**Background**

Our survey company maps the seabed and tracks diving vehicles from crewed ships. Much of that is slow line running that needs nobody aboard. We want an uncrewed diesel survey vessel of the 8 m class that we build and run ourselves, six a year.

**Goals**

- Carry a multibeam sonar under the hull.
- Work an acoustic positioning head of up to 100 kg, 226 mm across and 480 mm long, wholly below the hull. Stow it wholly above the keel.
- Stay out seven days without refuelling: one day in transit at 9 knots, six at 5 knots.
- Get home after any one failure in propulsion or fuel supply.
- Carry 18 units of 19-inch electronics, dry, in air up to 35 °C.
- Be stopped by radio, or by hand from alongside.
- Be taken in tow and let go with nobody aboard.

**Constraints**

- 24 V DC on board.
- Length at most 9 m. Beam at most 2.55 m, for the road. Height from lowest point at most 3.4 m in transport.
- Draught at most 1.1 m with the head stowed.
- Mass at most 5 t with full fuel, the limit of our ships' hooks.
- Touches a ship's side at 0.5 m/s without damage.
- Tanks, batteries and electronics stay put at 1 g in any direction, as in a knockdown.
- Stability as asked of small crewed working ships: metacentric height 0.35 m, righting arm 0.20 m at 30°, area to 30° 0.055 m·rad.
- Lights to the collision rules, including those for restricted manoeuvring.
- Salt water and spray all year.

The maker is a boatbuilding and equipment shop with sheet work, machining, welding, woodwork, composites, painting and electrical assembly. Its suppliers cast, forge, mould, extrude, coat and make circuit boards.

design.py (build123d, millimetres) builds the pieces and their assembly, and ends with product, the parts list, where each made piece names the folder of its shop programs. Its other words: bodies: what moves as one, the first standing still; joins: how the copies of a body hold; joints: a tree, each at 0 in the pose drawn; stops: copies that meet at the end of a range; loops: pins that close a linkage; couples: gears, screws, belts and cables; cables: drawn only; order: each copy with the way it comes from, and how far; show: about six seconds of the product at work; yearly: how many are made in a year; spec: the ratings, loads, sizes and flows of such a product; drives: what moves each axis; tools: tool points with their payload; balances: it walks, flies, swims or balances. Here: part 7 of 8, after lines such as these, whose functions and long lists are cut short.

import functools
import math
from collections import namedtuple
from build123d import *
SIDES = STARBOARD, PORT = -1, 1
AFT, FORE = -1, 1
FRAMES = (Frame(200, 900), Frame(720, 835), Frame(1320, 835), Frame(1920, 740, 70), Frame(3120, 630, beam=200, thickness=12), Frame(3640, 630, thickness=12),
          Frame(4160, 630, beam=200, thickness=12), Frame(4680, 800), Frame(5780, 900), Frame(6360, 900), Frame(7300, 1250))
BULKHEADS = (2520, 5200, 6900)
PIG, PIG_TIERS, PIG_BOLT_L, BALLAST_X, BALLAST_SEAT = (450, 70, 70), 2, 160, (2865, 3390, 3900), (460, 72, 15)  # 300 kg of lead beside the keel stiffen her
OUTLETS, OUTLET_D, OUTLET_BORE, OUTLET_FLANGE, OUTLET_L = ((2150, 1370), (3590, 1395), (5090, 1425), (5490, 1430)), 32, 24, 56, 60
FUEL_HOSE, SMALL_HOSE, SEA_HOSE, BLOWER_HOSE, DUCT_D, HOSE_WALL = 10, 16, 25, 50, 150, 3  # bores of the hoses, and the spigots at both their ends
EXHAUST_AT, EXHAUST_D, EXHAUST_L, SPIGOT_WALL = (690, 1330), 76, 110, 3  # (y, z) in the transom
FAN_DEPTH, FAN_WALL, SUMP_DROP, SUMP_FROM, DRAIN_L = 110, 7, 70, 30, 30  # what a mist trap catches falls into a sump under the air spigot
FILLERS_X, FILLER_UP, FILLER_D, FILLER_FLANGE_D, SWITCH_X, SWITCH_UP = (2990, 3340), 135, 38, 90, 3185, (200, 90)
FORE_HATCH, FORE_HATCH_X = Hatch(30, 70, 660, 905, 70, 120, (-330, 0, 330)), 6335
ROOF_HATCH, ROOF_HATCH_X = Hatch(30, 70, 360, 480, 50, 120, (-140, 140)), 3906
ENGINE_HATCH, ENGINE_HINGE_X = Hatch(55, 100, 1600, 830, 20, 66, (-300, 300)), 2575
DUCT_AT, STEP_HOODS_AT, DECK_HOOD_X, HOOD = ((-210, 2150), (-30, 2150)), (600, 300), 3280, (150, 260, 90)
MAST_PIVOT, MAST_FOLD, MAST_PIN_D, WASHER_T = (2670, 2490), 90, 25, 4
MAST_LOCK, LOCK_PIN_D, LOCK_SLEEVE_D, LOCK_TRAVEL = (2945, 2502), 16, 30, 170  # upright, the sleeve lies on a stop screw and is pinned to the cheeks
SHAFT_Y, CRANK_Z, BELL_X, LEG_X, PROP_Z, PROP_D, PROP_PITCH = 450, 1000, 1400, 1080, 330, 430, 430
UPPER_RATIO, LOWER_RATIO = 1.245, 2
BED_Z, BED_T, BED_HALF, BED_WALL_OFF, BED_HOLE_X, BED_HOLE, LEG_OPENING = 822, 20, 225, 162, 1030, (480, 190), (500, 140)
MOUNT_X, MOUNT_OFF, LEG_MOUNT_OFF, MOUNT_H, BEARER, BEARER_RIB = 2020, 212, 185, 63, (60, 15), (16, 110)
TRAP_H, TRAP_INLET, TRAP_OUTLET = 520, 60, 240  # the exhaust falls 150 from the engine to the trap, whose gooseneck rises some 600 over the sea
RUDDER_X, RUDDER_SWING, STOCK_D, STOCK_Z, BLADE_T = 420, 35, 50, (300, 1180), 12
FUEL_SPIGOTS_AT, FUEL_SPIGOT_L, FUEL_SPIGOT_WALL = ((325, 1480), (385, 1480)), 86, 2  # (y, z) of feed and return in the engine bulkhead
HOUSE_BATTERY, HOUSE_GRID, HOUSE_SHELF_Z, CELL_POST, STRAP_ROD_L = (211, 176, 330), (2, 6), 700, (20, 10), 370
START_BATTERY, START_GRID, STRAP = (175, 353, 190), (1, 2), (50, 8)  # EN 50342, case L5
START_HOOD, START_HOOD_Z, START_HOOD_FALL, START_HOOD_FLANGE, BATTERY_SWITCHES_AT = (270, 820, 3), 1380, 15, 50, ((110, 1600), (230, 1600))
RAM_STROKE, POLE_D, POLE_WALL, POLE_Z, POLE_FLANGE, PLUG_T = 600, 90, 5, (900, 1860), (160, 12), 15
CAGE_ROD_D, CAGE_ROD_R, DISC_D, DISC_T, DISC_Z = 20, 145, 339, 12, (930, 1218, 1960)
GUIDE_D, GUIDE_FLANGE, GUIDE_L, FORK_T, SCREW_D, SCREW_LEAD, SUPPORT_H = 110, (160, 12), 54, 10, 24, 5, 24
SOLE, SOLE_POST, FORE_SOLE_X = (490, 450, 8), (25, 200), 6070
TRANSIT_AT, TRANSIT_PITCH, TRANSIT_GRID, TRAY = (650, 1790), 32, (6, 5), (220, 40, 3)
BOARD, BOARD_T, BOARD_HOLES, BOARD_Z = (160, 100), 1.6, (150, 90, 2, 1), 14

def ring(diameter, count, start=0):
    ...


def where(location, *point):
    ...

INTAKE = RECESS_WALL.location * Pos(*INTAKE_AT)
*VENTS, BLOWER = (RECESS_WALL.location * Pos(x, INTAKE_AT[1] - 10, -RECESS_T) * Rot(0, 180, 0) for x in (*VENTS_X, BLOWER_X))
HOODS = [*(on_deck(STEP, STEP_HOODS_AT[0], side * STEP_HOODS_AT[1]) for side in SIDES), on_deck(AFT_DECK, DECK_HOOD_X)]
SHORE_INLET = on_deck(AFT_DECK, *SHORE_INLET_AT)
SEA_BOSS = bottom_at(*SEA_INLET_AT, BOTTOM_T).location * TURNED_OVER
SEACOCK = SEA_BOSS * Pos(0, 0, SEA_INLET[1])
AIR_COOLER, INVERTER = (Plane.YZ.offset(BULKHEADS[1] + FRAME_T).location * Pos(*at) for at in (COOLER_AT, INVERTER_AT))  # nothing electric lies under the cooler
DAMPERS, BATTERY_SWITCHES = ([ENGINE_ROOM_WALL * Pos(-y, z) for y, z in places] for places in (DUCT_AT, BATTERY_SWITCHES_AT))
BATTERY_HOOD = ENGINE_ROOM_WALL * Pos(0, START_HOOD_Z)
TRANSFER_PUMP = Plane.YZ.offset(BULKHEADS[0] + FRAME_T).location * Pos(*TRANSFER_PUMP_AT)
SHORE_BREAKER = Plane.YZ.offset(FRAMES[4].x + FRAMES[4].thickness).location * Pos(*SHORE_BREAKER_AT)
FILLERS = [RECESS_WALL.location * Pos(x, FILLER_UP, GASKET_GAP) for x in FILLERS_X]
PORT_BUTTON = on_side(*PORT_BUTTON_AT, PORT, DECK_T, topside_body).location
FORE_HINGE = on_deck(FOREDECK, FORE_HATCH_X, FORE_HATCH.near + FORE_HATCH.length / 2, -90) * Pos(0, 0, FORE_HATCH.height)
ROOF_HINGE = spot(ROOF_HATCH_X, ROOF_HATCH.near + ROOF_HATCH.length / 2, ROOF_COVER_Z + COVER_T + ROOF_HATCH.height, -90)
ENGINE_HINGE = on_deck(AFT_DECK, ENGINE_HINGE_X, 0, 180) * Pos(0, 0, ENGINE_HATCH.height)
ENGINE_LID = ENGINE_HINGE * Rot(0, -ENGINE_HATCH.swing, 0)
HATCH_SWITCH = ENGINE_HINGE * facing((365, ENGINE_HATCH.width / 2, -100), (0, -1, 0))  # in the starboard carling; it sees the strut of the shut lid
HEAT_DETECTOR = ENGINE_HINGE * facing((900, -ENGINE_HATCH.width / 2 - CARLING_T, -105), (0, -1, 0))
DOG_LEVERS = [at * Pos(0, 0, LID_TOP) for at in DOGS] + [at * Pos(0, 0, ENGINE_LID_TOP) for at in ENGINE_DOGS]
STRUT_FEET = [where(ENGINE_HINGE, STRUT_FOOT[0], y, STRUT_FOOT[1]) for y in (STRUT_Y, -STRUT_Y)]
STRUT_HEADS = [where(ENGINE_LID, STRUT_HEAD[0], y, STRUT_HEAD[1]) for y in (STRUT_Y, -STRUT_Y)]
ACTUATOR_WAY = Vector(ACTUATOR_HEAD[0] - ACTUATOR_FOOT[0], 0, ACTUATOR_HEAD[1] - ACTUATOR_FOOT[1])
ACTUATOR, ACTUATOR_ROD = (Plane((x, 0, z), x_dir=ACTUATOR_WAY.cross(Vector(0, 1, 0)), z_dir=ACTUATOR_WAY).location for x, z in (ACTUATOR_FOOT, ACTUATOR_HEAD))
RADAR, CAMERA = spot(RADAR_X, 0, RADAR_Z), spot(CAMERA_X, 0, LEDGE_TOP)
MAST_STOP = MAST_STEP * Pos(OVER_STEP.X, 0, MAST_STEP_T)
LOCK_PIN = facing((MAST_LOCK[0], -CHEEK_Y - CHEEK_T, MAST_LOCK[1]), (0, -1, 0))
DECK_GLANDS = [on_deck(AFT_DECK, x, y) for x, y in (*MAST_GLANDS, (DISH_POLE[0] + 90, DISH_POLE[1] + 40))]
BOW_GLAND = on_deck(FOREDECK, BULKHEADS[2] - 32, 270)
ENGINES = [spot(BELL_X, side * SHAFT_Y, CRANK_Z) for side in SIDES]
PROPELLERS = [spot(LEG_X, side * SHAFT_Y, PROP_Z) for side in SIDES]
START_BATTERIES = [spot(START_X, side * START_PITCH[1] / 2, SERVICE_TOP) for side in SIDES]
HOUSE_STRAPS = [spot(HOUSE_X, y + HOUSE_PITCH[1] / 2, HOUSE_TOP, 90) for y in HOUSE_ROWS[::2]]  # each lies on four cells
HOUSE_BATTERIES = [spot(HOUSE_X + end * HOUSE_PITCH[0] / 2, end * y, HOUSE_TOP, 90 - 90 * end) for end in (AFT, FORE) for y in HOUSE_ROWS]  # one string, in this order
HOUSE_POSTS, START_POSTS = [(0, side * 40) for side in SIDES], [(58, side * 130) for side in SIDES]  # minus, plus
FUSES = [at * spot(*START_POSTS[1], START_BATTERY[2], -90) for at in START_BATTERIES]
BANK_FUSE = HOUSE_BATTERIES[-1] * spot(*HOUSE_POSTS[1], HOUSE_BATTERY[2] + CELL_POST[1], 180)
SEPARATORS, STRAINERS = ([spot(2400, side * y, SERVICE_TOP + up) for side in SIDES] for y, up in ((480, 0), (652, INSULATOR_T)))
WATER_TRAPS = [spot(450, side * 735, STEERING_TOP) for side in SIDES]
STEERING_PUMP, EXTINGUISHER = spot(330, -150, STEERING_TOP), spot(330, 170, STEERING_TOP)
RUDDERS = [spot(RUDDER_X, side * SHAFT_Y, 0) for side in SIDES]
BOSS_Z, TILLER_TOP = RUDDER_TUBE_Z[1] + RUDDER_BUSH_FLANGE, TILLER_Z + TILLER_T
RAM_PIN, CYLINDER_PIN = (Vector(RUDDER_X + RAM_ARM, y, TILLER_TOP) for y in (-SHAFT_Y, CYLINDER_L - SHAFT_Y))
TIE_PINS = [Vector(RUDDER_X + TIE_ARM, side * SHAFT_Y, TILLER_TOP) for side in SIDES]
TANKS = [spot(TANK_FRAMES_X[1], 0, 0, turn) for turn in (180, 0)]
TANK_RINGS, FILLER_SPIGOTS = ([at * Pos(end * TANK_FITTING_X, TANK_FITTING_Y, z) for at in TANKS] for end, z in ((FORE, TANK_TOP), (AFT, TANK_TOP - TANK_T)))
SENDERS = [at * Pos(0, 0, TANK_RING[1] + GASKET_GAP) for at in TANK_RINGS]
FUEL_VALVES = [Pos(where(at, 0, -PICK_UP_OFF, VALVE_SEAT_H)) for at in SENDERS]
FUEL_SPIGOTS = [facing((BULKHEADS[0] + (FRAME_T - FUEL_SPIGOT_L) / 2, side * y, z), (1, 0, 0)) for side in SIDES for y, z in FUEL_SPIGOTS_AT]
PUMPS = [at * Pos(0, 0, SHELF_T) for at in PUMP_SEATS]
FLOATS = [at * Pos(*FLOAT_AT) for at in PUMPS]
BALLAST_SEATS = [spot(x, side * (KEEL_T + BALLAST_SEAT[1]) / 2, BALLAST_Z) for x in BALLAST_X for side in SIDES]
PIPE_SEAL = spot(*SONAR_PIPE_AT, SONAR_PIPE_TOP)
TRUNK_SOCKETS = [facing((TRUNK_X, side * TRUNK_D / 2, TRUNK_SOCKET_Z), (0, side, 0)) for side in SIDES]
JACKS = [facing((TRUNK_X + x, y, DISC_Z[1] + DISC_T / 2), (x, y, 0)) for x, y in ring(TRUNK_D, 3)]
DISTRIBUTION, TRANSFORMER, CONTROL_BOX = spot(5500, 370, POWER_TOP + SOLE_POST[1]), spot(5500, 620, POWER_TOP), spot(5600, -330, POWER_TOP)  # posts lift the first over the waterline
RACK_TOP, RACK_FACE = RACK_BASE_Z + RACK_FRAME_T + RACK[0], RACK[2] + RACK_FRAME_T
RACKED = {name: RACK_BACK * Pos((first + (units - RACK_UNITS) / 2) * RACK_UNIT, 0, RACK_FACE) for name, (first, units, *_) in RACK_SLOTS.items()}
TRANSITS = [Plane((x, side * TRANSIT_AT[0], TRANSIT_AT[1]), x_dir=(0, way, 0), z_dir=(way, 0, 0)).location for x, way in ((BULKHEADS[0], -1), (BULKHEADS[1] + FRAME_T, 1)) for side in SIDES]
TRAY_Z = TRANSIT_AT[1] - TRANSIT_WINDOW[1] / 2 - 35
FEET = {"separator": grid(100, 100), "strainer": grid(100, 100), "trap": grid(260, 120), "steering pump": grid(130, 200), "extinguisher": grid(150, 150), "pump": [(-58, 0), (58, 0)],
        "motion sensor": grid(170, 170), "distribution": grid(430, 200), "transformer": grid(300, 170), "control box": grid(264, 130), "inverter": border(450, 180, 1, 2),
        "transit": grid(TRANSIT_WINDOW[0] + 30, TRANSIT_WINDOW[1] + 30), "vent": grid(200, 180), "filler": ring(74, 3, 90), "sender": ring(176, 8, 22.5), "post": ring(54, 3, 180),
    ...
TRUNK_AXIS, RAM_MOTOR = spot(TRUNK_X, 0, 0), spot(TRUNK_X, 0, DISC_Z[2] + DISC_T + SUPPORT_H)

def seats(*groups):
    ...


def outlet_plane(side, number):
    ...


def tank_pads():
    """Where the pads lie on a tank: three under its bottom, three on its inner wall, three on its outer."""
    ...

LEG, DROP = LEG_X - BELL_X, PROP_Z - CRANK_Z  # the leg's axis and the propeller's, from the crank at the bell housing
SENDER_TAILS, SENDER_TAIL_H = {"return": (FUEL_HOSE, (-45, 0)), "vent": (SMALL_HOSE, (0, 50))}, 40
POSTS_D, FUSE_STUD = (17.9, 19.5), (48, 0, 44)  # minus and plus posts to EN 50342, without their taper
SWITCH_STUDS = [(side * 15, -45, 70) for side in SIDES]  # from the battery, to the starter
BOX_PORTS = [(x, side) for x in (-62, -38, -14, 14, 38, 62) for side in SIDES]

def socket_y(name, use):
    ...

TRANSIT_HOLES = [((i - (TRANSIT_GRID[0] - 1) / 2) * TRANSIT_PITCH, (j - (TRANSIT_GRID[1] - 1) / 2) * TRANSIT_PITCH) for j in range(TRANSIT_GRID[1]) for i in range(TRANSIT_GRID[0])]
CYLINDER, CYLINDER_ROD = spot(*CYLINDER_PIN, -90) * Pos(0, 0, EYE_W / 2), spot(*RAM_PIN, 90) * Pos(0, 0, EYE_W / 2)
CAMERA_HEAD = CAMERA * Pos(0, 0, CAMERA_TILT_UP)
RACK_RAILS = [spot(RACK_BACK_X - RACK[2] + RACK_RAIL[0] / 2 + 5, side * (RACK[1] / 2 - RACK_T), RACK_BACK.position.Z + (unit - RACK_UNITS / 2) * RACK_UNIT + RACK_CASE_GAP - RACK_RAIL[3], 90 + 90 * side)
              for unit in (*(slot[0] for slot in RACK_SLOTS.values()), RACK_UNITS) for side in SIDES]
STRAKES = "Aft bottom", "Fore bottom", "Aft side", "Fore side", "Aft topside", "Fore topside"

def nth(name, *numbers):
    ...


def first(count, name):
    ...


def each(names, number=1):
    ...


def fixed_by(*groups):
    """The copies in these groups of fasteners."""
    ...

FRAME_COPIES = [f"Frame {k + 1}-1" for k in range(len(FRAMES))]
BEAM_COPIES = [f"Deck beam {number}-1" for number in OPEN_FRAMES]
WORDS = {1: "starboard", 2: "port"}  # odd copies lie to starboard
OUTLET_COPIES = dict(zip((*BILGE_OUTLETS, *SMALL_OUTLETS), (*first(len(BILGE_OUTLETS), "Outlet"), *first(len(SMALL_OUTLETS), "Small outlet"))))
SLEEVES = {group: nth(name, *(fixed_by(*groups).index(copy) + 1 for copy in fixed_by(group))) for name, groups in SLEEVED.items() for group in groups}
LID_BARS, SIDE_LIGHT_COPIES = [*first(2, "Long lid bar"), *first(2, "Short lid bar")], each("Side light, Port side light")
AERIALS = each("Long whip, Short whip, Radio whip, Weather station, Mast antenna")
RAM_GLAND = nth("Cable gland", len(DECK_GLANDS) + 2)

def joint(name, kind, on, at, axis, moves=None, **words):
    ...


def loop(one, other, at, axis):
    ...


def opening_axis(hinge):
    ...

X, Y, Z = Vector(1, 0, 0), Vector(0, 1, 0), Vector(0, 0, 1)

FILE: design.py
JOINTS = [
    *(joint(f"{word} propeller", "hinge", "hull", PROPELLERS[k - 1].position, X) for k, word in WORDS.items()),
    *(joint(f"{word} leg shaft", "hinge", "hull", PROPELLERS[k - 1].position, Z) for k, word in WORDS.items()),
    *(joint(f"{word} crank", "hinge", "hull", ENGINES[k - 1].position, X) for k, word in WORDS.items()),
    joint("rudder", "hinge", "hull", where(RUDDERS[0], 0, 0, BOSS_Z), Z, "starboard rudder", range=[-RUDDER_SWING, RUDDER_SWING]),
    joint("port rudder", "hinge", "hull", where(RUDDERS[1], 0, 0, BOSS_Z), Z),
    joint("tie bar", "hinge", "starboard rudder", TIE_PINS[0], Z),
    joint("cylinder", "hinge", "hull", CYLINDER.position, Z),
    joint("piston", "slide", "cylinder", CYLINDER_ROD.position, -Y),
    joint("mast fold", "hinge", "hull", (MAST_PIVOT[0], 0, MAST_PIVOT[1]), -Y, "mast", range=[0, MAST_FOLD], after={"engine hatch": -ENGINE_HATCH.swing, "mast lock": LOCK_TRAVEL}),
    joint("mast lock", "slide", "hull", LOCK_PIN.position, -Y, range=[0, LOCK_TRAVEL], comes_out=True),
    joint("actuator", "hinge", "hull", ACTUATOR.position, -Y),
    joint("actuator rod", "slide", "actuator", ACTUATOR_ROD.position, ACTUATOR_WAY.normalized()),
    joint("camera pan", "hinge", "mast", CAMERA.position, Z, "camera yoke", range=[-170, 170]),
    joint("camera tilt", "hinge", "camera yoke", CAMERA_HEAD.position, -Y, "camera head", range=[-60, 90]),
    joint("ram", "slide", "hull", where(TRUNK_AXIS, 0, 0, DISC_Z[0]), -Z, range=[0, RAM_STROKE]),
    joint("ram screw", "hinge", "hull", RAM_MOTOR.position, Z),
    joint("engine hatch", "hinge", "hull", ENGINE_HINGE.position, opening_axis(ENGINE_HINGE), "engine lid", range=[-ENGINE_HATCH.swing, 0], holds_by=each("Strut tube, Strut rod")),
    *(joint(f"{word} strut rod", "hinge", "hull", STRUT_FEET[k - 1], Y) for k, word in WORDS.items()),
    *(joint(f"{word} strut tube", "slide", f"{word} strut rod", STRUT_HEADS[k - 1], (STRUT_HEADS[k - 1] - STRUT_FEET[k - 1]).normalized(), holds_by=each("Strut tube, Strut rod", k)) for k, word in WORDS.items()),
    joint("fore hatch", "hinge", "hull", FORE_HINGE.position, opening_axis(FORE_HINGE), "fore lid", range=[0, FORE_HATCH.swing], holds_by="hand", after={f"dog {k}": 90 for k in (1, 2, 3)}),
    joint("roof hatch", "hinge", "hull", ROOF_HINGE.position, opening_axis(ROOF_HINGE), "roof lid", range=[0, ROOF_HATCH.swing], holds_by="hand", after={"dog 4": 90}),
    *(joint(f"dog {k}", "hinge", "hull", at.position, Plane(at).z_dir, holds_by=each("Wave washer, Dog", k)) for k, at in enumerate(DOG_LEVERS, 1)),
]
LOOPS = [
    loop("tie bar", "port rudder", TIE_PINS[1], Z), loop("piston", "starboard rudder", CYLINDER_ROD.position, Z), loop("actuator rod", "mast", ACTUATOR_ROD.position, Y),
    *(loop(f"{word} strut tube", "engine lid", STRUT_HEADS[k - 1], Y) for k, word in WORDS.items()),
]
STOPS = [
    {"joint": "mast fold", "at": 0, "between": ["Lock sleeve-1", *fixed_by("mast stop")]}, {"joint": "mast fold", "at": MAST_FOLD, "between": ["Column half-1", "Mast rest-1"]},
    {"joint": "mast lock", "at": 0, "between": ["Lock pin-1", "Mast cheek-1"]},
    {"joint": "ram", "at": 0, "between": ["Pole flange-1", "Pole guide-1"]}, {"joint": "ram", "at": RAM_STROKE, "between": ["Pole fork-1", "Pole guide-2"]},
    {"joint": "engine hatch", "at": 0, "between": ["Engine hinge strap-1", "Aft deck-1"]}, {"joint": "engine hatch", "at": -ENGINE_HATCH.swing, "between": ["Engine seal-1", "Long coaming-1"]},
    {"joint": "fore hatch", "at": 0, "between": ["Fore seal-1", "Fore coaming-1"]}, {"joint": "fore hatch", "at": FORE_HATCH.swing, "between": ["Hinge strap-1", "Foredeck-1"]},
    {"joint": "roof hatch", "at": 0, "between": ["Roof seal-1", "Roof coaming-1"]}, {"joint": "roof hatch", "at": ROOF_HATCH.swing, "between": ["Hinge strap-4", "Roof cover-1"]},
]
COUPLES = [
    *({"follows": f"{word} leg shaft", "drive": f"{word} propeller", "ratio": LOWER_RATIO, "between": each("Upright shaft, Propeller shaft", k), "unit": True} for k, word in WORDS.items()),
    *({"follows": f"{word} crank", "drive": f"{word} leg shaft", "ratio": UPPER_RATIO, "between": each("Crankshaft, Upright shaft", k), "unit": True} for k, word in WORDS.items()),
    {"follows": "ram screw", "drive": "ram", "ratio": 360 / SCREW_LEAD, "between": each("Lead screw, Lead nut"), "unit": True},
]
DRIVES = [
    # 105 N m at 3000 rpm through 2.49 : 1
    *({"joint": f"{word} propeller", "by": each("Engine, Crankshaft", k), "rated": 245, "peak": 280, "speed": 7200} for k, word in WORDS.items()),
    # 70 bar on the rod side, 490 mm2, or 43 bar on the full bore, 804 mm2, on a tiller of 155
    {"joint": "rudder", "by": each("Cylinder barrel, Cylinder rod"), "rated": 430, "peak": 530, "speed": 8},
    {"joint": "mast fold", "by": each("Actuator, Actuator rod"), "rated": 670, "peak": 670, "speed": 3},
    # 9 N m on a lead of 5, at 30 per cent
    {"joint": "ram", "by": each("Ram motor, Ram rotor"), "rated": 3300, "peak": 5000, "speed": 20},
    {"joint": "camera pan", "by": each("Camera base, Camera yoke"), "rated": 2, "peak": 4, "speed": 60},
    {"joint": "camera tilt", "by": each("Camera yoke, Camera head"), "rated": 2, "peak": 4, "speed": 60},
]


# ================================================================ order of assembly
UP, DOWN, AHEAD, ASTERN = Z * 4000, Z * -1500, X * 3000, X * -3000
OUTBOARD = {1: Y * -1500, 2: Y * 1500}
ENGINE_WAY, ROOF_WAY, FORE_WAY = 1650, ROOF_HATCH_X, FORE_HATCH_X  # where things are lowered into the three rooms


def put(names, *moves):
    return {"put": [names] if isinstance(names, str) else names} | ({"path": [list(move) for move in moves]} if moves else {})


def one_by_one(names, *moves):
    return [put(name, *moves) for name in names]


def aside(name, *steps):
    return {"group": name, "steps": list(steps)}


def out_of(at, travel=1500):
    return Plane(at).z_dir * travel


def lowered(names, at, way, *moves):
    """It comes in by a hatch; the moves lead from its place to where it is free."""
    free = sum((Vector(move) for move in moves), at.position)
    return put(names, *moves, (way - free.X, -free.Y, 0), UP)


def share(items, k, parts):
    return items[(k - 1) * len(items) // parts:k * len(items) // parts]


def fasten(group, *moves, travel=1500, part=(1, 1), way=None):
    """A group of fasteners, or one of its parts, along their axis."""
    names, places = share(fixed_by(group), *part), share(seats(group), *part)
    middle = Pos(sum((at.position for at in places), Vector()) / len(places))
    return lowered(names, middle, way, out_of(places[0], travel), *moves) if way else put(names, out_of(places[0], travel), *moves)


def installed(name, at, group, way, *moves, part=(1, 1)):
    """A unit in one of the rooms, and its screws."""
    return [lowered(name, at, way, *moves), fasten(group, *moves, travel=25, part=part, way=way)]


def screwed_in(names, places, travel=1500):
    return [put(name, out_of(at, travel)) for name, at in zip(names, places)]


def hung(name, hinge):
    return [put(f"@{name} lid", out_of(hinge, 3000)), *(fasten(f"{name} {what}", out_of(hinge, 3000), travel=45) for what in ("pins", "nuts"))]


def tank_steps(k):
    """A tank is welded and tested on the bench, lowered into the finished shell and bolted."""
    tank, inboard = Plane(TANKS[k - 1]), OUTBOARD[k].normalized() * -50
    yield aside(f"tank {k}", put(f"Tank bottom-{k}"), put(nth("Tank baffle", *range(3 * k - 2, 3 * k + 1)), UP), put(f"Tank top-{k}", (tank.y_dir + Z) * 1000),
                put(f"Tank end-{2 * k - 1}", tank.x_dir * -500), put(f"Tank end-{2 * k}", tank.x_dir * 500), put(each("Filler spigot, Tank ring", k), UP),
                *screwed_in(share(first(18, "Tank pad"), k, 2), [TANKS[k - 1] * at for at in tank_pads()]),
                put(nth("Tank stay", k, k + 2, k + 4), OUTBOARD[k]), put(nth("Tank foot", k, k + 2, k + 4), -OUTBOARD[k]))
    yield put(f"@tank {k}", Z * 150, inboard, UP)
    for group in ("tank bolts", "tank nuts"):
        yield fasten(group, inboard, UP, travel=45, part=(2 * k - 1, 4))
        yield fasten(group, UP, travel=45, part=(2 * k, 4))


def hull_steps():
    yield put("Keel bar-1")
    yield aside("trunk", put("Trunk-1"), put("Seat ring-1", DOWN))
    yield put("@trunk", UP)
    yield put("Stem bar-1", AHEAD)
    yield from (put(f"{name} {word}-1", OUTBOARD[k]) for k, word in WORDS.items() for name in STRAKES[:2])
    yield put([*first(2, "Inner stringer"), *first(2, "Middle stringer"), *first(2, "Outer stringer"), *first(2, "Rudder tube"), "Sonar pipe-1", *first(4, "Pump seat")], UP)
    yield put("Sea inlet-1", out_of(SEA_BOSS, -300))
    yield put([*FRAME_COPIES, "Tank bulkhead-1", *first(6, "Ballast seat")], UP)
    yield put(first(2, "Rack bearer"), Z * 100, X * 20, UP)
    yield put(each("Transom, Engine bulkhead, Collision bulkhead"), UP)
    yield put([*first(2, "Inner girder"), *first(2, "Inner bed wall"), *first(2, "Outer bed wall"), *each("Steering shelf, Power shelf")], UP)
    yield from (put(f"Outer girder-{k}", Z * 300, OUTBOARD[k] / -3, UP) for k in WORDS)
    yield from (put(f"Girder flange-{k + 2}", Z * 300, OUTBOARD[k] / -3, UP) for k in WORDS)
    yield put([*first(2, "Girder flange"), *first(2, "Drive bed"), "Service shelf-1", *first(3, "Steering post"), *nth("Sole post", 5, 6, 7, 8)], UP)
    yield put("Start chock-1", UP)
    yield from (put(f"Jack boss-{k}", out_of(at, 20), UP) for k, at in enumerate(JACKS, 1))
    yield put([*first(2, "Duct spigot"), *first(4, "Fuel spigot"), *first(4, "Strut foot lug")], X * -150, UP)
    yield put("Rack bracket-1", X * -100, UP)
    for k, word in WORDS.items():
        yield put(each("Lower side stringer, Upper side stringer", k), OUTBOARD[k])
        yield from (put(f"{name} {word}-1", OUTBOARD[k]) for name in STRAKES[2:4])
    # the shell is welded out from both sides and its seams are tested while the tank room is empty and open above
    yield from (put(share(first(PIG_TIERS * len(BALLAST_SEATS), "Ballast pig"), tier + 1, PIG_TIERS), UP) for tier in range(PIG_TIERS))
    yield fasten("ballast", travel=3000)
    yield from one_by_one([each("Sensor seat, Battery shelf"), ["House chock-1", *first(4, "Sole post")]], UP)
    for k in WORDS:
        yield from tank_steps(k)
    yield from one_by_one([first(2, "Cable tray"), BEAM_COPIES, first(4, "Lifting lug")], UP)
    yield put([*first(2, "Aft carling"), *first(2, "Fore carling"), *first(2, "Mast girder"), "Bow step-1"], UP)
    yield put([*first(2, "Hose spigot"), *first(4, "Anode")], ASTERN)
    yield from one_by_one(each("Recess wall, Recess floor, Recess aft end, Recess fore end, Recess grating"), OUTBOARD[1] + Z * 500)
    yield from (put(f"{name} {word}-1", OUTBOARD[k] + Z * 1500) for k, word in WORDS.items() for name in STRAKES[4:])
    yield aside("foredeck", put("Foredeck-1"), put(first(2, "Cleat backing"), DOWN))
    yield from one_by_one([*each("Stern deck, Deck step, Aft deck, Roof"), "@foredeck", "House front-1", *first(2, "House corner")], UP)
    yield put("Bow deck-1", UP)
    for k in WORDS:
        yield from one_by_one(each("Aft spray rail, Fore spray rail", k), OUTBOARD[k])
        yield put(share(first(6, "Hull ring"), k, 2), OUTBOARD[k])
    yield from screwed_in(OUTLET_COPIES.values(), [outlet_plane(*which).location for which in OUTLET_COPIES])
    yield put(first(2, "Sonar web"), DOWN)
    yield from one_by_one(["Sonar plate-1", *first(2, "Sonar fairing"), first(8, "Sonar post"), *first(4, "Trunk fairing"), "Trunk shoe-1"], DOWN)
    yield from (put(f"Anode-{k + 4}", OUTBOARD[k]) for k in WORDS)
    yield put("Trunk collar-1", UP)
    yield put([f"Trunk gusset {size}-{k}" for size in (1, 2, 3, 4) for k in WORDS], UP)
    yield put([*each("Trunk flange, Fore coaming, Roof flange, Latch pad, Dish pad, Mast step"), *first(2, "Long coaming"), *first(4, "Cleat pad"), *first(8, "Deck eye")], UP)
    yield put([*each("Dish pole, Actuator post"), *first(2, "Mast cheek")], UP)
    yield put([*first(2, "Short coaming"), *first(4, "Engine hinge lug"), *first(6, "Engine dog boss")], out_of(ENGINE_HINGE, 3000))
    yield put([*first(6, "Hinge lug"), *first(3, "Dog boss")], UP)


def engine_room_steps():
    for k in WORDS:
        rudder = RUDDERS[k - 1]
        yield from one_by_one(each("Stock seal, Rudder bush", 2 * k - 1), DOWN)
        yield from (lowered(name, rudder, ENGINE_WAY, Z * 400) for name in each("Stock seal, Rudder bush", 2 * k))
        yield aside(f"rudder {k}", put(f"Rudder stock-{k}"), put(f"Rudder blade-{k}", DOWN))
        yield put(f"@rudder {k}", DOWN)
        yield lowered(f"Tiller key-{k}", rudder, ENGINE_WAY, X * 20, Z * 400)
        yield aside(f"tiller {k}", put(f"Tiller boss-{k}"), put(f"Tiller arm-{k}", UP))
        yield lowered(f"@tiller {k}", rudder, ENGINE_WAY, Z * 400)
        yield from installed(f"Stock cap-{k}", rudder, "stock caps", ENGINE_WAY, Z * 400, part=(k, 2))
        yield fasten("tillers", Z * 400, travel=20, part=(k, 2), way=ENGINE_WAY)
    yield aside("tie bar", put("Tie bar-1"), put(first(2, "Tie bush"), UP))
    yield put("@tie bar", Z * 400, (700, 80, 0), UP) | {"turn": {"at": list(TIE_PINS[0]), "axis": [0, 0, 1], "angle": -35}}
    yield lowered(each("Cylinder barrel, Cylinder rod"), Pos(RAM_PIN.X, -SHAFT_Y / 2), ENGINE_WAY, Z * 400)
    yield from (fasten(group, travel=400, part=(k, 2), way=ENGINE_WAY) for group in ("tie bar", "cylinder") for k in WORDS)
    for k in WORDS:
        yield from installed(f"Water trap-{k}", WATER_TRAPS[k - 1], "traps", ENGINE_WAY, Z * 130, OUTBOARD[k] / -6, part=(k, 2))
    yield from installed("Steering pump-1", STEERING_PUMP, "steering pump", ENGINE_WAY, Z * 200)
    yield lowered("Extinguisher-1", EXTINGUISHER, ENGINE_WAY, Z * 150)
    yield fasten("extinguisher", travel=460, way=ENGINE_WAY)
    for k in WORDS:
        yield from installed(f"Bilge pump-{k}", PUMPS[k - 1], "pumps", ENGINE_WAY - 10, Z * 500, part=(k, 4))
        yield lowered(f"Float switch-{k}", FLOATS[k - 1], ENGINE_WAY, Z * 500)
        yield from (lowered(name, STRAINERS[k - 1], ENGINE_WAY, Z * 400) for name in (*each("Strainer pad, Sea strainer", k), share(SLEEVES["strainers"], k, 2)))
        yield fasten("strainers", travel=425, part=(k, 2), way=ENGINE_WAY)
        yield from installed(f"Fuel separator-{k}", SEPARATORS[k - 1], "separators", ENGINE_WAY, Z * 400, part=(k, 2))
        yield lowered(f"Cable transit-{k}", TRANSITS[k - 1], ENGINE_WAY, X * -100)
        yield fasten("aft transits", travel=100, part=(k, 2), way=ENGINE_WAY)
    yield from one_by_one([*first(2, "Start battery"), "Start strap-1"], Z * 600, X * -200, UP)
    yield fasten("start strap", X * -200, UP, travel=600)
    yield put(first(2, "Terminal fuse"), Z * 600, X * -250, UP)
    for k in WORDS:
        middle, inboard = Pos((BED_HOLE_X + MOUNT_X) / 2, SIDES[k - 1] * SHAFT_Y), OUTBOARD[k].normalized() * -310
        yield lowered(share(first(8, "Engine mount"), k, 2), middle, ENGINE_WAY, Z * 650)
        yield fasten("mounts", travel=650, part=(k, 2), way=ENGINE_WAY)
        yield put(each("Engine, Drive leg, Leg diaphragm, Clamp ring, Leg anode, Crankshaft, Upright shaft, Propeller shaft", k), Z * 675, inboard, X * 200, UP)
        yield from (fasten(group, travel=700, part=(k, 2), way=ENGINE_WAY) for group in ("legs", "engines"))
        yield from one_by_one(each("Propeller, Propeller nut", k), X * -145, OUTBOARD[k])
    yield from (lowered(name, at, ENGINE_WAY, out_of(at, 40), Z * -150) for name, at in (("Hatch switch-1", HATCH_SWITCH), ("Heat detector-1", HEAT_DETECTOR)))
    for name, places, group in (("Battery hood", [BATTERY_HOOD], "battery hood"), ("Battery switch", BATTERY_SWITCHES, "battery switch"), ("Fire damper", DAMPERS, "damper")):
        yield put(first(len(places), name), X * -55, Z * 60, X * -100, UP)
        yield fasten(group, UP, travel=200)

def tank_room_steps():
    amidships = lambda at: Vector(0, -at.position.Y, 0)
    for k, at in sorted(enumerate(HOUSE_BATTERIES, 1), key=lambda cell: (-cell[1].position.X, -abs(cell[1].position.Y))):
        yield lowered(f"House battery-{k}", at, ROOF_WAY, Z * 350, amidships(at))
    for k, at in enumerate(HOUSE_STRAPS, 1):
        yield fasten("house rods", travel=900, part=(k, 3), way=ROOF_WAY)
        yield lowered(f"House strap-{k}", at, ROOF_WAY, Z * 550)
        yield fasten("house strap", travel=550, part=(k, 3), way=ROOF_WAY)
    yield from installed("Bank fuse-1", BANK_FUSE, "bank fuse", ROOF_WAY, Z * 500, amidships(BANK_FUSE))
    for k in WORDS:
        yield from (lowered(name, SENDERS[k - 1], ROOF_WAY, Z * 760) for name in each("Tank gasket, Tank sender", k))
        yield fasten("senders", travel=500, part=(k, 2), way=ROOF_WAY)
        yield lowered(f"Fuel valve-{k}", FUEL_VALVES[k - 1], ROOF_WAY, Z * 200)
    for k in WORDS:
        yield from installed(f"Vent fan-{k}", VENTS[k - 1], "vents", ROOF_WAY, out_of(VENTS[k - 1], 200), part=(k, 2))
    yield from installed("Battery blower-1", BLOWER, "blower", ROOF_WAY, out_of(BLOWER, 300))
    yield from installed("Bilge pump-3", PUMPS[2], "pumps", ROOF_WAY, Z * 500, part=(3, 4))
    yield lowered("Float switch-3", FLOATS[2], ROOF_WAY, Z * 500)
    yield from installed("Transfer pump-1", TRANSFER_PUMP, "transfer pump", ROOF_WAY, X * 200)
    yield from installed("Shore breaker-1", SHORE_BREAKER, "shore breaker", ROOF_WAY, X * 120, Z * -300)
    yield lowered("Pipe seal-1", PIPE_SEAL, ROOF_WAY, Z * 100)
    yield put("Motion sensor-1", UP)
    yield fasten("motion sensor", travel=3000)
    yield put("Sole-1", UP)
    yield fasten("soles", travel=500, part=(1, 2), way=ROOF_WAY)


def electronics_room_steps():
    for k in WORDS:
        yield from installed(f"Cable transit-{k + 2}", TRANSITS[k + 1], "fore transits", FORE_WAY, X * 100, Y * -SIDES[k - 1] * 200, X * 600, part=(k, 2))
    yield aside("control box", put("Control box-1"), put("Stop board-1", UP), fasten("board"), put("Control box lid-1", UP), fasten("box lid"))
    for name, at, group in (("Shore transformer-1", TRANSFORMER, "transformer"), ("Distribution box-1", DISTRIBUTION, "distribution"), ("@control box", CONTROL_BOX, "control box")):
        yield from installed(name, at, group, FORE_WAY, Z * 330, (0, math.copysign(350, at.position.Y) - at.position.Y, 0), X * 550)
    yield from installed("Bilge pump-4", PUMPS[3], "pumps", FORE_WAY, Z * 500, part=(4, 4))
    yield lowered("Float switch-4", FLOATS[3], FORE_WAY, Z * 500)
    for name, at, group, inboard in (("Air cooler-1", AIR_COOLER, "cooler", 85), ("Inverter-1", INVERTER, "inverter", 45)):  # between the trunk and frame 9
        yield from installed(name, at, group, FORE_WAY, X * 300, Y * inboard, X * 350)
    yield lowered("Seacock-1", SEACOCK, FORE_WAY, out_of(SEACOCK, 60), Y * -60, Z * 600)
    yield put(first(4, "Rack mount"), Z * 100, X * -300, UP)
    yield put(nth("Rack mount", 5, 6), Z * 20, X * -300, UP)
    yield aside("rack", put("Rack base-1"), put("Rack cradle-1", UP), *one_by_one(first(len(RACK_RAILS), "Rack rail"), ASTERN), put("Rack frame-1", ASTERN), put("Rack hood-1", UP))
    yield put("@rack", Z * 30, X * -150, UP)
    yield fasten("rack", X * -500, UP, travel=100)
    yield fasten("rack hood", X * -200, UP, travel=30)
    for name in RACKED:
        yield put(f"{name}-1", X * -510, Z * (RACK_TOP + 150 - RACKED[name].position.Z), X * 200, UP)
        yield fasten(name, UP, travel=200)
    yield put("Sole-2", Z * 950, X * 200, UP)
    yield fasten("soles", travel=950, part=(2, 2), way=FORE_WAY)


def ram_steps():
    washers = first(8, "Guide washer")
    yield aside("pole", put("Pole-1"), put("Pole plug-1", UP), put("Pole flange-1", DOWN), *one_by_one(each("Head pad, Acoustic head"), DOWN),
                put([*SLEEVES["head"], *first(2, "Pole anode")], UP), fasten("head"))
    yield aside("ram", put("Guide disc-1"), put(first(3, "Cage rod"), UP), put("Guide disc-2", UP), put("Drive disc-1", UP),
                put("Pole guide-1", Z * 60, ASTERN), put(washers[:4], Z * 10, ASTERN), fasten("lower guide", ASTERN, travel=40),
                put("Pole guide-2", Z * -60, ASTERN), put(washers[4:], Z * -10, ASTERN), fasten("upper guide", ASTERN, travel=40),
                put("@pole", DOWN), put("Pole fork-1", ASTERN), put("Nut liner-1", UP), put(each("Lead screw, Lead nut, Screw support"), UP),
                put(SLEEVES["nut"], Z * 10, ASTERN), fasten("nut", ASTERN, travel=45), put(RAM_GLAND, Z * 10, OUTBOARD[1]),
                put(each("Ram motor, Ram rotor"), UP), fasten("ram motor"))
    yield put(first(3, "Seat bush"), UP)
    yield put("@ram", UP)
    for k, at in enumerate(JACKS, 1):
        yield aside(f"jack {k}", put(fixed_by("jacks")[k - 1]), put(fixed_by("jack nuts")[k - 1], out_of(at, -100)))
        yield lowered(f"@jack {k}", at, FORE_SOLE_X, out_of(at, 60), X * 400)
    yield from (lowered(f"Trunk socket-{k}", at, FORE_SOLE_X, out_of(at, 40), Z * -200, X * 400) for k, at in enumerate(TRUNK_SOCKETS, 1))
    yield from one_by_one(each("Cap gasket, Trunk cap"), UP)  # the ram's two leads are plugged in first
    yield from (fasten(group) for group in ("cage", "cap"))


def deck_steps():
    yield from one_by_one([each("Projector pad, Receiver pad, Probe pad"), each("Sonar projector, Sonar receiver, Sound probe"), [*SLEEVES["projector"], *SLEEVES["receiver"]]], DOWN)
    yield put(SLEEVES["probe"], Z * 30, X * -800, DOWN)
    yield fasten("probe", X * -800, DOWN, travel=20)
    yield from (fasten(group) for group in ("projector", "receiver"))
    yield put("Sonar sole-1", DOWN)
    yield fasten("sonar sole")
    yield from screwed_in([*first(3, "Air outlet"), "Shore inlet-1"], [*HOODS, SHORE_INLET])
    yield from (fasten(group) for group in ("step hoods", "deck hood", "shore inlet"))
    yield from one_by_one([first(2, "Filler gasket"), [*each("Stop button, Key switch"), *first(2, "Fuel filler")], SLEEVES["fillers"]], out_of(INTAKE))
    yield put("Stop button-2", out_of(PORT_BUTTON))
    yield from one_by_one(each("Intake grille, Intake frame"), OUTBOARD[1])
    yield fasten("intake", OUTBOARD[1], travel=32)
    yield fasten("fillers")
    yield from (fasten("filler nuts", travel=600, part=(k, 2), way=ROOF_WAY) for k in WORDS)
    yield put("Lid handle-3", UP)
    yield fasten("roof handle")
    yield fasten("roof handle nuts", travel=300, way=ROOF_WAY)
    yield from screwed_in(first(len(DECK_GLANDS) + 1, "Cable gland"), [*DECK_GLANDS, BOW_GLAND])
    yield aside("roof cover", put("Roof cover-1"), put(["Roof coaming-1", *nth("Hinge lug", 7, 8, 9, 10), "Dog boss-4"], UP), put([*first(2, "Lug boot"), "Roof whip-1"], UP), fasten("whip nut"))
    yield from one_by_one(["Roof gasket-1", "@roof cover"], UP)
    yield fasten("roof cover")
    for name, hinge, straps, bars in (("fore", FORE_HINGE, (1, 2, 3), LID_BARS), ("roof", ROOF_HINGE, (4, 5), ())):
        yield aside(f"{name} lid", put(f"{name.title()} lid-1"), *one_by_one(bars, out_of(hinge, -500)), put(nth("Hinge strap", *straps), UP), put(f"{name.title()} seal-1", DOWN))
        yield from hung(name, hinge)
    for k in WORDS:
        yield put(each("Strut rod, Strut tube", k), X * -100, UP)
        yield from (fasten(f"strut foot {what}", Z * -150, X * -200, travel=42, part=(k, 2), way=ENGINE_WAY) for what in ("pins", "nuts"))
    yield aside("engine lid", put("Engine lid-1"), put([*first(2, "Lid rib"), *first(4, "Strut head lug")], out_of(ENGINE_LID, -500)),
                put([*first(2, "Engine hinge strap"), *first(2, "Lid corner")], out_of(ENGINE_LID)), put(first(2, "Corner cap"), out_of(ENGINE_LID)),
                put("Engine seal-1", out_of(ENGINE_LID, -500)), put(["Mast rest-1", *first(2, "Lid handle")], out_of(ENGINE_LID)), fasten("rest"), fasten("rest nuts"))
    yield from hung("engine", ENGINE_HINGE)
    yield from (fasten(f"strut head {what}", out_of(ENGINE_LID, -150), OUTBOARD[2] * 2, travel=45) for what in ("pins", "nuts"))
    for k, at in enumerate(DOG_LEVERS, 1):
        yield from one_by_one([*each("Wave washer, Dog", k), fixed_by("dogs")[k - 1]], out_of(at, 100), OUTBOARD[1 if at.position.Y < 0 else 2] * 2 + ASTERN)
    yield put([*first(4, "Cleat"), *each("Tow latch, Antenna post, Satellite terminal")], UP)
    yield from (fasten(group) for group in ("bow cleats", "stern cleats", "latch", "dish"))
    yield from (fasten("bow post", (x, y, 50), UP, travel=14, part=(k, 3)) for k, (x, y) in enumerate(FEET["post"], 1))
    yield put(each("Latch cover, Bow antenna"), UP)
    yield from (fasten(group) for group in ("latch pins", "latch nuts", "latch cover"))
    for k, word in WORDS.items():
        yield from one_by_one([f"{length} fender {word}-1" for length in ("Aft", "Mid", "Fore", "Bow")] + [f"Rubbing strip-{k}"], OUTBOARD[k])
    yield put("Nose pad-1", AHEAD)


def mast_steps():
    yield aside("mast", put("Column half-1"), *one_by_one(["Actuator tab-1", "Column half-2"], OUTBOARD[2]), put("Mast cowl-1", AHEAD), put(each("Mast sleeve, Lock sleeve"), OUTBOARD[2]),
                put([*each("Mast ledge, Radar platform"), *first(3, "Light bracket"), "Stern bracket-2"], AHEAD), put(first(2, "Radar gusset"), AHEAD), put([*nth("Light bracket", 4, 5, 6), "Stern bracket-1"], ASTERN),
                put("Light bracket-7", OUTBOARD[2]), put("Spreader-1", UP), *(put(f"Mast bush-{k}", OUTBOARD[k]) for k in WORDS), put("Actuator bush-2", OUTBOARD[2]),
                put([*first(3, "Mast light"), "Beacon-1"], Z * 14, AHEAD), put([*nth("Mast light", 4, 5, 6), "Stern light-1"], Z * 14, ASTERN), fasten("stern light", ASTERN, travel=17),
                put("Masthead light-1", Z * 14, AHEAD), fasten("masthead light", AHEAD, travel=17),
                put(first(2, "Mast camera"), Z * -14, AHEAD), fasten("mast cameras", AHEAD, travel=70), put("Junction box-1", UP), fasten("junction box"),
                put(AERIALS, UP), fasten("weather", AHEAD, travel=30), put("Radar-1", Z * 5, AHEAD), fasten("radar", AHEAD, travel=27),
                put("Horn-1", Z * -14, OUTBOARD[2]), fasten("horn", AHEAD, travel=30),
                put(each("Camera base, Camera yoke, Camera head"), Z * 2, AHEAD), *(fasten("camera", way, travel=17, part=(k, 4)) for k, way in enumerate((AHEAD, OUTBOARD[2], OUTBOARD[1], OUTBOARD[1]), 1)),
                *(step for k in WORDS for step in (put(SIDE_LIGHT_COPIES[k - 1], Z * 14, OUTBOARD[k]), fasten("side lights", OUTBOARD[k], travel=30, part=(k, 2)))))
    yield put("Actuator bush-1", OUTBOARD[2])
    yield aside("mast stop", put(fixed_by("mast stop")), put(fixed_by("mast stop nut"), out_of(MAST_STOP, -100)))
    yield put("@mast stop", out_of(MAST_STOP))
    yield put(each("Actuator, Actuator rod"), UP)
    yield from (fasten(f"actuator foot {what}") for what in ("pin", "nut"))
    yield put("@mast", UP)
    yield put(each("Mast pin, Lock pin"), OUTBOARD[1])
    yield put("Pin washer-1", OUTBOARD[2])
    yield from (fasten(group) for group in ("mast pin", "actuator head pin", "actuator head nut"))


ORDER = [*hull_steps(), *engine_room_steps(), *tank_room_steps(), *ram_steps(), *electronics_room_steps(), *deck_steps(), *mast_steps()]


# ================================================================ cables and hoses
# Rails. The hull is never a return; every cable has its own return core. Power runs to port and signals to starboard, but for the terminal's supply and the two fire contacts.
#   12 V start, one for each engine: start battery and 12 V alternator, 200 A while cranking, a fuse on the plus post, 50 mm2 through a battery switch to the starter.
#   24 V house: two 75 A alternators and one string of twelve cells (400 Ah), with one fuse of 200 A on its plus post; 70 mm2 to the distribution box, which fuses every branch.
#   24 V behind the contactor in the distribution box: two intake fans 5 A each, two fire dampers 0.2 A each; transfer pump 2.5 A, steering pump 15 A, mast actuator 6 A, ram motor 16 A and tow latch 4 A, each on its own reversing driver.
#   24 V always on: four bilge pumps 4 A each, battery blower 0.5 A, air cooler 5 A, extinguisher, stop board 4 A, and the converter unit 50 A.
#   12, 24 and 48 V isolated, each from its own fused and switched output of the converter unit: satellite terminal 2.3 A, radar 1 A, camera 1.3 A, motion sensor 0.8 A, three rack units,
#   and, by a cable of twelve cores to the mast's junction box, lights, beacon, horn, fixed cameras and weather station, 6.5 A.
#   230 V from the inverter, 2 kW, or from the shore inlet through the transformer: survey computer, sonar processor, acoustic transceiver, which feed their own transducers.
#   Their cords carry an earth core, and the rack, which stands on rubber, has an earth strap to the hull.
#   The shore lead has a 16 A breaker and a 30 mA trip 0.8 m behind its inlet, and runs in flexible conduit all the way.
# Signals. The vehicle computer reads each engine's speed, oil, coolant and leak sensor and works its throttle and gear motors through the engine harness; it reads the
#   cylinder's and the actuator's position sensors, the tank senders, the ram's encoder and the hatch switch, without which it does not fold the mast, and commands the drivers.
#   A high-water switch by each pump goes to the computer, which also reads each pump's current from the distribution box, and raises the alarm ashore.
#   The computer runs the transfer pump to keep the two tanks level, so that either engine can burn all the fuel.
#   The camera has its drivers and encoders inside. Sonar, sound probe and motion sensor go to the sonar processor, each aerial by its own coaxial cable to the radio,
#   and terminal, radar, camera and junction box to the Ethernet switch.
# Stop loop. Both stop buttons, key switch, heat detector, the extinguisher's pressure switch, radio stop and the computer's watchdog lie in series on the stop board. When one opens,
#   its relays drop both engines' run solenoids and battery switches, both fuel valves and the contactor; the fans stop, and dampers and outlet flaps shut. Pumps, blower, lights and radios stay live.
# Each hose is held on its spigots by two stainless clips
RED_CABLE, BLACK_CABLE, GREY_CABLE, BLUE_CABLE = "red rubber", "black rubber", "grey rubber", "blue rubber"
OVER_TRAY, BILGE_CREST, VENT_CREST = 1960, 1950, 2380  # the vents loop higher than the fillers
BOARD_PORTS = ("run 1", "radio stop", "valve 1", "watchdog", "run 2", "heat", "valve 2", "supply", "stop button", "extinguisher", "key switch", "contactor")
MAST_LANES = [(0, 0), *ring(28, 8)]  # across the holes in the column


def cable(d, finish, *corners):
    """A cable through the corners of its way, each rounded. A name among them gives the body that carries those after it."""
    body, way = "hull", []
    for corner in corners:
        if isinstance(corner, str):
            body = corner
        else:
            way.append((body, Vector(corner)))
    through = []
    for k, (body, point) in enumerate(way):
        legs = [point - way[k - 1][1] if k else None, way[k + 1][1] - point if k + 1 < len(way) else None]
        if None in legs:
            through.append([body, list(point), list((legs[0] or legs[1]).normalized())])
        else:
            reach = min(4 * d, *(leg.length * (0.48 if 0 < k + step < len(way) - 1 else 0.95) for leg, step in zip(legs, (-1, 1))))
            through += [[body, list(point + leg.normalized() * reach * step), list(leg.normalized())] for leg, step in zip(legs, (-1, 1))]
    return {"d": d, "finish": finish, "through": through}


def hose(bore, *corners):
    return cable(bore + 2 * HOSE_WALL, "#23262b rubber", *corners)


def lane(side, number):
    """Where one way of the transits lies, and how high its cable lies in the tray."""
    y, z = TRANSIT_HOLES[number]
    return side * (TRANSIT_AT[0] + y), TRANSIT_AT[1] + z, TRAY_Z + 16 + 20 * (number // TRANSIT_GRID[0])


def forward(side, number):
    y, z, low = lane(side, number)
    return [(BULKHEADS[1] - 260, y, low), (BULKHEADS[1] - 110, y, z)]


def from_aft(side, number, *start):
    """From the engine room, through its bulkhead and along the tray."""
    y, z, low = lane(side, number)
    return [*start, (BULKHEADS[0] - 190, y, z), (BULKHEADS[0] + 130, y, z), (BULKHEADS[0] + 330, y, low), *forward(side, number)]


def from_above(side, number, *start):
    """From the tank room down into the tray, and along it."""
    y, _, low = lane(side, number)
    x = Vector(start[-1]).X
    return [*start, (x + 60, y, low + 220), (x + 160, y, low), *forward(side, number)]


def to_distribution(way):
    """On from the last point of a way, which lies before the fore transit."""
    _, y, z = way[-1]
    x, inboard = DISTRIBUTION.position.X - 70 + 1.5 * (z - TRANSIT_AT[1]), y - TRANSIT_AT[0] + DISTRIBUTION.position.Y
    return [*way, (x, y, z), *((x, inboard, DISTRIBUTION.position.Z + up) for up in (450, 300))]


def on_distribution(number, up=150):
    return [where(DISTRIBUTION, 110 + 35 * (number // 5), 40 * (number % 5) - 80, 300 + z) for z in (0, up)]


def plugged(side, name, use, beside=300):
    """In from one side of the rack, across its face, to a socket."""
    y = socket_y(name, use)
    off = 150 - 0.4 * side * y
    return [where(RACKED[name], 0, *point) for point in ((side * beside, off), (y, off), (y, 18))]


def to_rack(way, name, use):
    _, y, z = way[-1]
    side = math.copysign(1, y)
    return [*way, (BULKHEADS[1] + 130, y, z), (FRAMES[8].x - 130, y - side * 200, z), (FORE_SOLE_X, y - side * 200, z), *plugged(side, name, use)]


def to_board(use):
    """Down beside the control box, and through one of its glands to the terminal behind it."""
    x, side = BOX_PORTS[BOARD_PORTS.index(use)]
    return [where(CONTROL_BOX, x, side * y, z) for y, z in ((128, 330), (128, 45), (58, 45), (50, BOARD_Z + 8))]


def round_trunk(use):
    """From the port side to the control box."""
    z = 1380 + 10 * BOARD_PORTS.index(use)
    return [(5750, 100, z + 150), (5750, -205, z), (*tuple(to_board(use)[0])[:2], z), *to_board(use)[1:]]


def to_control(way, use):
    _, y, z = way[-1]
    return [*way, (to_board(use)[0].X, y, z), *(to_board if y < 0 else round_trunk)(use)]


def through_gland(gland, off, below=450):
    return [where(gland, 0, off, z) for z in (85, -below)]


def along(at, *heights):
    return [where(at, 0, 0, z) for z in heights]


def raised(point, z=OVER_TRAY):
    return [point, Vector(point.X, point.Y, z)]


def house_post(number, pole, *ups):
    return [where(HOUSE_BATTERIES[number], *HOUSE_POSTS[pole], HOUSE_BATTERY[2] + CELL_POST[1] + up) for up in ups]


def inside_outlet(side, number):
    return along(outlet_plane(side, number).location, -OUTLET_L - 90, -OUTLET_L)


def over_the_side(side, number, end):
    """Up in a loop that keeps the sea out when she heels, and down to an outlet."""
    elbow, tail = inside_outlet(side, number)
    x, y, z = elbow.X + end * 170, tail.Y - side * 35, elbow.Z + 150
    return [(x, y, z), (x, y, BILGE_CREST), (elbow.X, y, BILGE_CREST), (elbow.X, y, z + 60), elbow, tail]


def from_pump(pump, height):
    return [where(pump, 0, 70, 70), where(pump, 0, 110, 110), where(pump, 0, 110, height)]


def round_hood(terminal, y, z):
    """From a start battery, out under its hood and up behind it."""
    x, low = BULKHEADS[0] - START_HOOD[0] - 30, terminal.Z + 130
    return [*raised(terminal, low), (x, y, low), (x, y, z)]


def to_starter(engine, step):
    return [where(engine, *p) for p in ((620, 290, 510 + step), (400 - step, 290, 510 + step), (400 - step, 290, 160), (300 - 2 * step, 200, 160), (300 - 2 * step, 180, 110))]


def engine_lines(k):
    side, at, trap, strainer, pump = SIDES[k - 1], ENGINES[k - 1], WATER_TRAPS[k - 1], STRAINERS[k - 1], PUMPS[k - 1]
    minus, plus, switch = where(START_BATTERIES[k - 1], *START_POSTS[0], START_BATTERY[2] + 18), where(FUSES[k - 1], *FUSE_STUD), BATTERY_SWITCHES[k - 1]
    live, switched = (where(switch, *point) for point in SWITCH_STUDS)
    yield cable(14, BLACK_CABLE, *round_hood(minus, minus.Y, 1510), *to_starter(at, 0))
    yield cable(14, RED_CABLE, *round_hood(plus, live.Y, live.Z), live)
    yield cable(14, RED_CABLE, switched, switched - X * 320, *to_starter(at, 30))
    yield cable(7, GREY_CABLE, where(at, 570, -190, 120), where(at, 595, -190, 120), where(at, 595, -190, 740), *(where(switch, 0, y, 25) for y in (140, 65)))
    yield cable(7, BLACK_CABLE, *to_distribution(from_aft(PORT, 11 + k, *(where(DAMPERS[k - 1], 0, -DUCT_D / 2 - drop, 110) for drop in (60, 120 + 15 * k)))))
    yield cable(18, RED_CABLE, *to_distribution(from_aft(PORT, k - 1, where(at, 720, 185, 235), where(at, 720, 185, 640))))
    yield cable(14, GREY_CABLE, *to_rack(from_aft(STARBOARD, k - 1, where(at, 520, -190, 200), where(at, 520, -190, 235), where(at, 610, -190, 260), where(at, 610, -190, 620)), "Vehicle computer", f"engine {k}"))
    yield cable(7, GREY_CABLE, *to_control(from_aft(STARBOARD, k + 1, where(at, 570, -170, 150), where(at, 625, -170, 150), where(at, 625, -170, 640)), f"run {k}"))
    yield cable(8, GREY_CABLE, where(at, LEG, 0, 160), where(at, LEG, 0, 480), where(at, 460, -200, 480), where(at, 460, -200, 200))
    yield hose(EXHAUST_D, where(at, 135, 175, 300), where(at, -250, 175, 300), where(trap, 480, 0, TRAP_INLET), where(trap, 160, 0, TRAP_INLET))
    yield hose(EXHAUST_D, where(trap, -160, 0, TRAP_OUTLET), (80, side * EXHAUST_AT[0], EXHAUST_AT[1]))
    yield hose(SEA_HOSE, where(at, LEG + 40, side * 85, 40), where(at, LEG + 40, side * 330, 40), where(strainer, -260, 140 * side, 208), where(strainer, -190, 0, 180), where(strainer, -80, 0, 180))
    yield hose(SEA_HOSE, *along(strainer, 265, 400), where(at, 890, -115, 235), where(at, 890, -115, -40), where(at, 785, -115, -40))
    yield hose(OUTLET_D, *from_pump(pump, 1090), *over_the_side(side, 0, AFT))
    yield cable(8, BLACK_CABLE, *to_distribution(from_aft(PORT, k + 1, *along(pump, 145, 1100))))
    vent, turn = VENTS[k - 1], where(VENTS[k - 1], 0, 0, 300)  # the ducts keep clear of the roof hatch, and fall all the way
    run = turn + Y * 175 * (k - 1)
    yield hose(DUCT_D, where(vent, 0, 0, 140), *(turn, run - X * 100)[:k], (3450, run.Y, run.Z), (2900, *DUCT_AT[k - 1]), (BULKHEADS[0] + 60, *DUCT_AT[k - 1]))
    yield cable(7, BLACK_CABLE, *to_distribution(from_above(PORT, 9 + k, where(vent, 80, -70, FAN_DEPTH), where(vent, 95, -130, FAN_DEPTH + 60))))


def fuel_lines(k):
    """The fuel has its own spigots in the bulkhead, and runs under the cables."""
    side, at, separator, sender, valve = SIDES[k - 1], ENGINES[k - 1], SEPARATORS[k - 1], SENDERS[k - 1], FUEL_VALVES[k - 1]
    feed, back = share(FUEL_SPIGOTS, k, 2)
    tail, vent = (where(sender, *SENDER_TAILS[name][1], SENDER_TAIL_H) for name in ("return", "vent"))
    yield hose(FUEL_HOSE, where(valve, -40, 0, 30), where(valve, -200, 0, 30), *along(feed, 250, FUEL_SPIGOT_L))
    tee, port = where(valve, 40, 0, 30), where(TRANSFER_PUMP, side * 65, 50, 42)
    yield hose(FUEL_HOSE, tee, tee + X * 110, (tee.X + 110, side * 235, port.Z), (port.X, side * 235, port.Z), port)
    yield hose(FUEL_HOSE, *along(feed, 0, -120), *along(separator, 560, 280))
    yield hose(FUEL_HOSE, where(separator, -70, 0, 225), where(separator, -130, 0, 225), where(at, 820, -270, 60), where(at, 500, -270, 110), where(at, 500, -215, 110))
    yield hose(FUEL_HOSE, where(at, 440, -200, 200), where(at, 440, -200, 480), *along(back, -200, 0))
    yield hose(FUEL_HOSE, *along(back, FUEL_SPIGOT_L, 250), (tail.X - 450, side * 470, tail.Z + 90), tail + Z * 90, tail)
    x, y, _ = inside_outlet(side, 1)[0]
    yield hose(SMALL_HOSE, *raised(vent, 1880), *((x + off, side * 640, z) for off, z in ((-130, 2000), (-130, VENT_CREST), (0, VENT_CREST), (0, 2020))), (x, y, 1850), *inside_outlet(side, 1))
    mouth = along(FILLERS[2 - k], -60, -170)
    yield hose(FILLER_D, *mouth, mouth[1] - Z * 210, *along(FILLER_SPIGOTS[k - 1], 400, 70))
    yield cable(6, GREY_CABLE, *to_rack(from_above(STARBOARD, 9 + k, *raised(where(sender, 0, 0, 30))), "Vehicle computer", f"tank {k}"))
    yield cable(7, RED_CABLE, *to_control(from_above(STARBOARD, 17 + k, *raised(where(valve, 0, 0, 90), OVER_TRAY + 20)), f"valve {k}"))
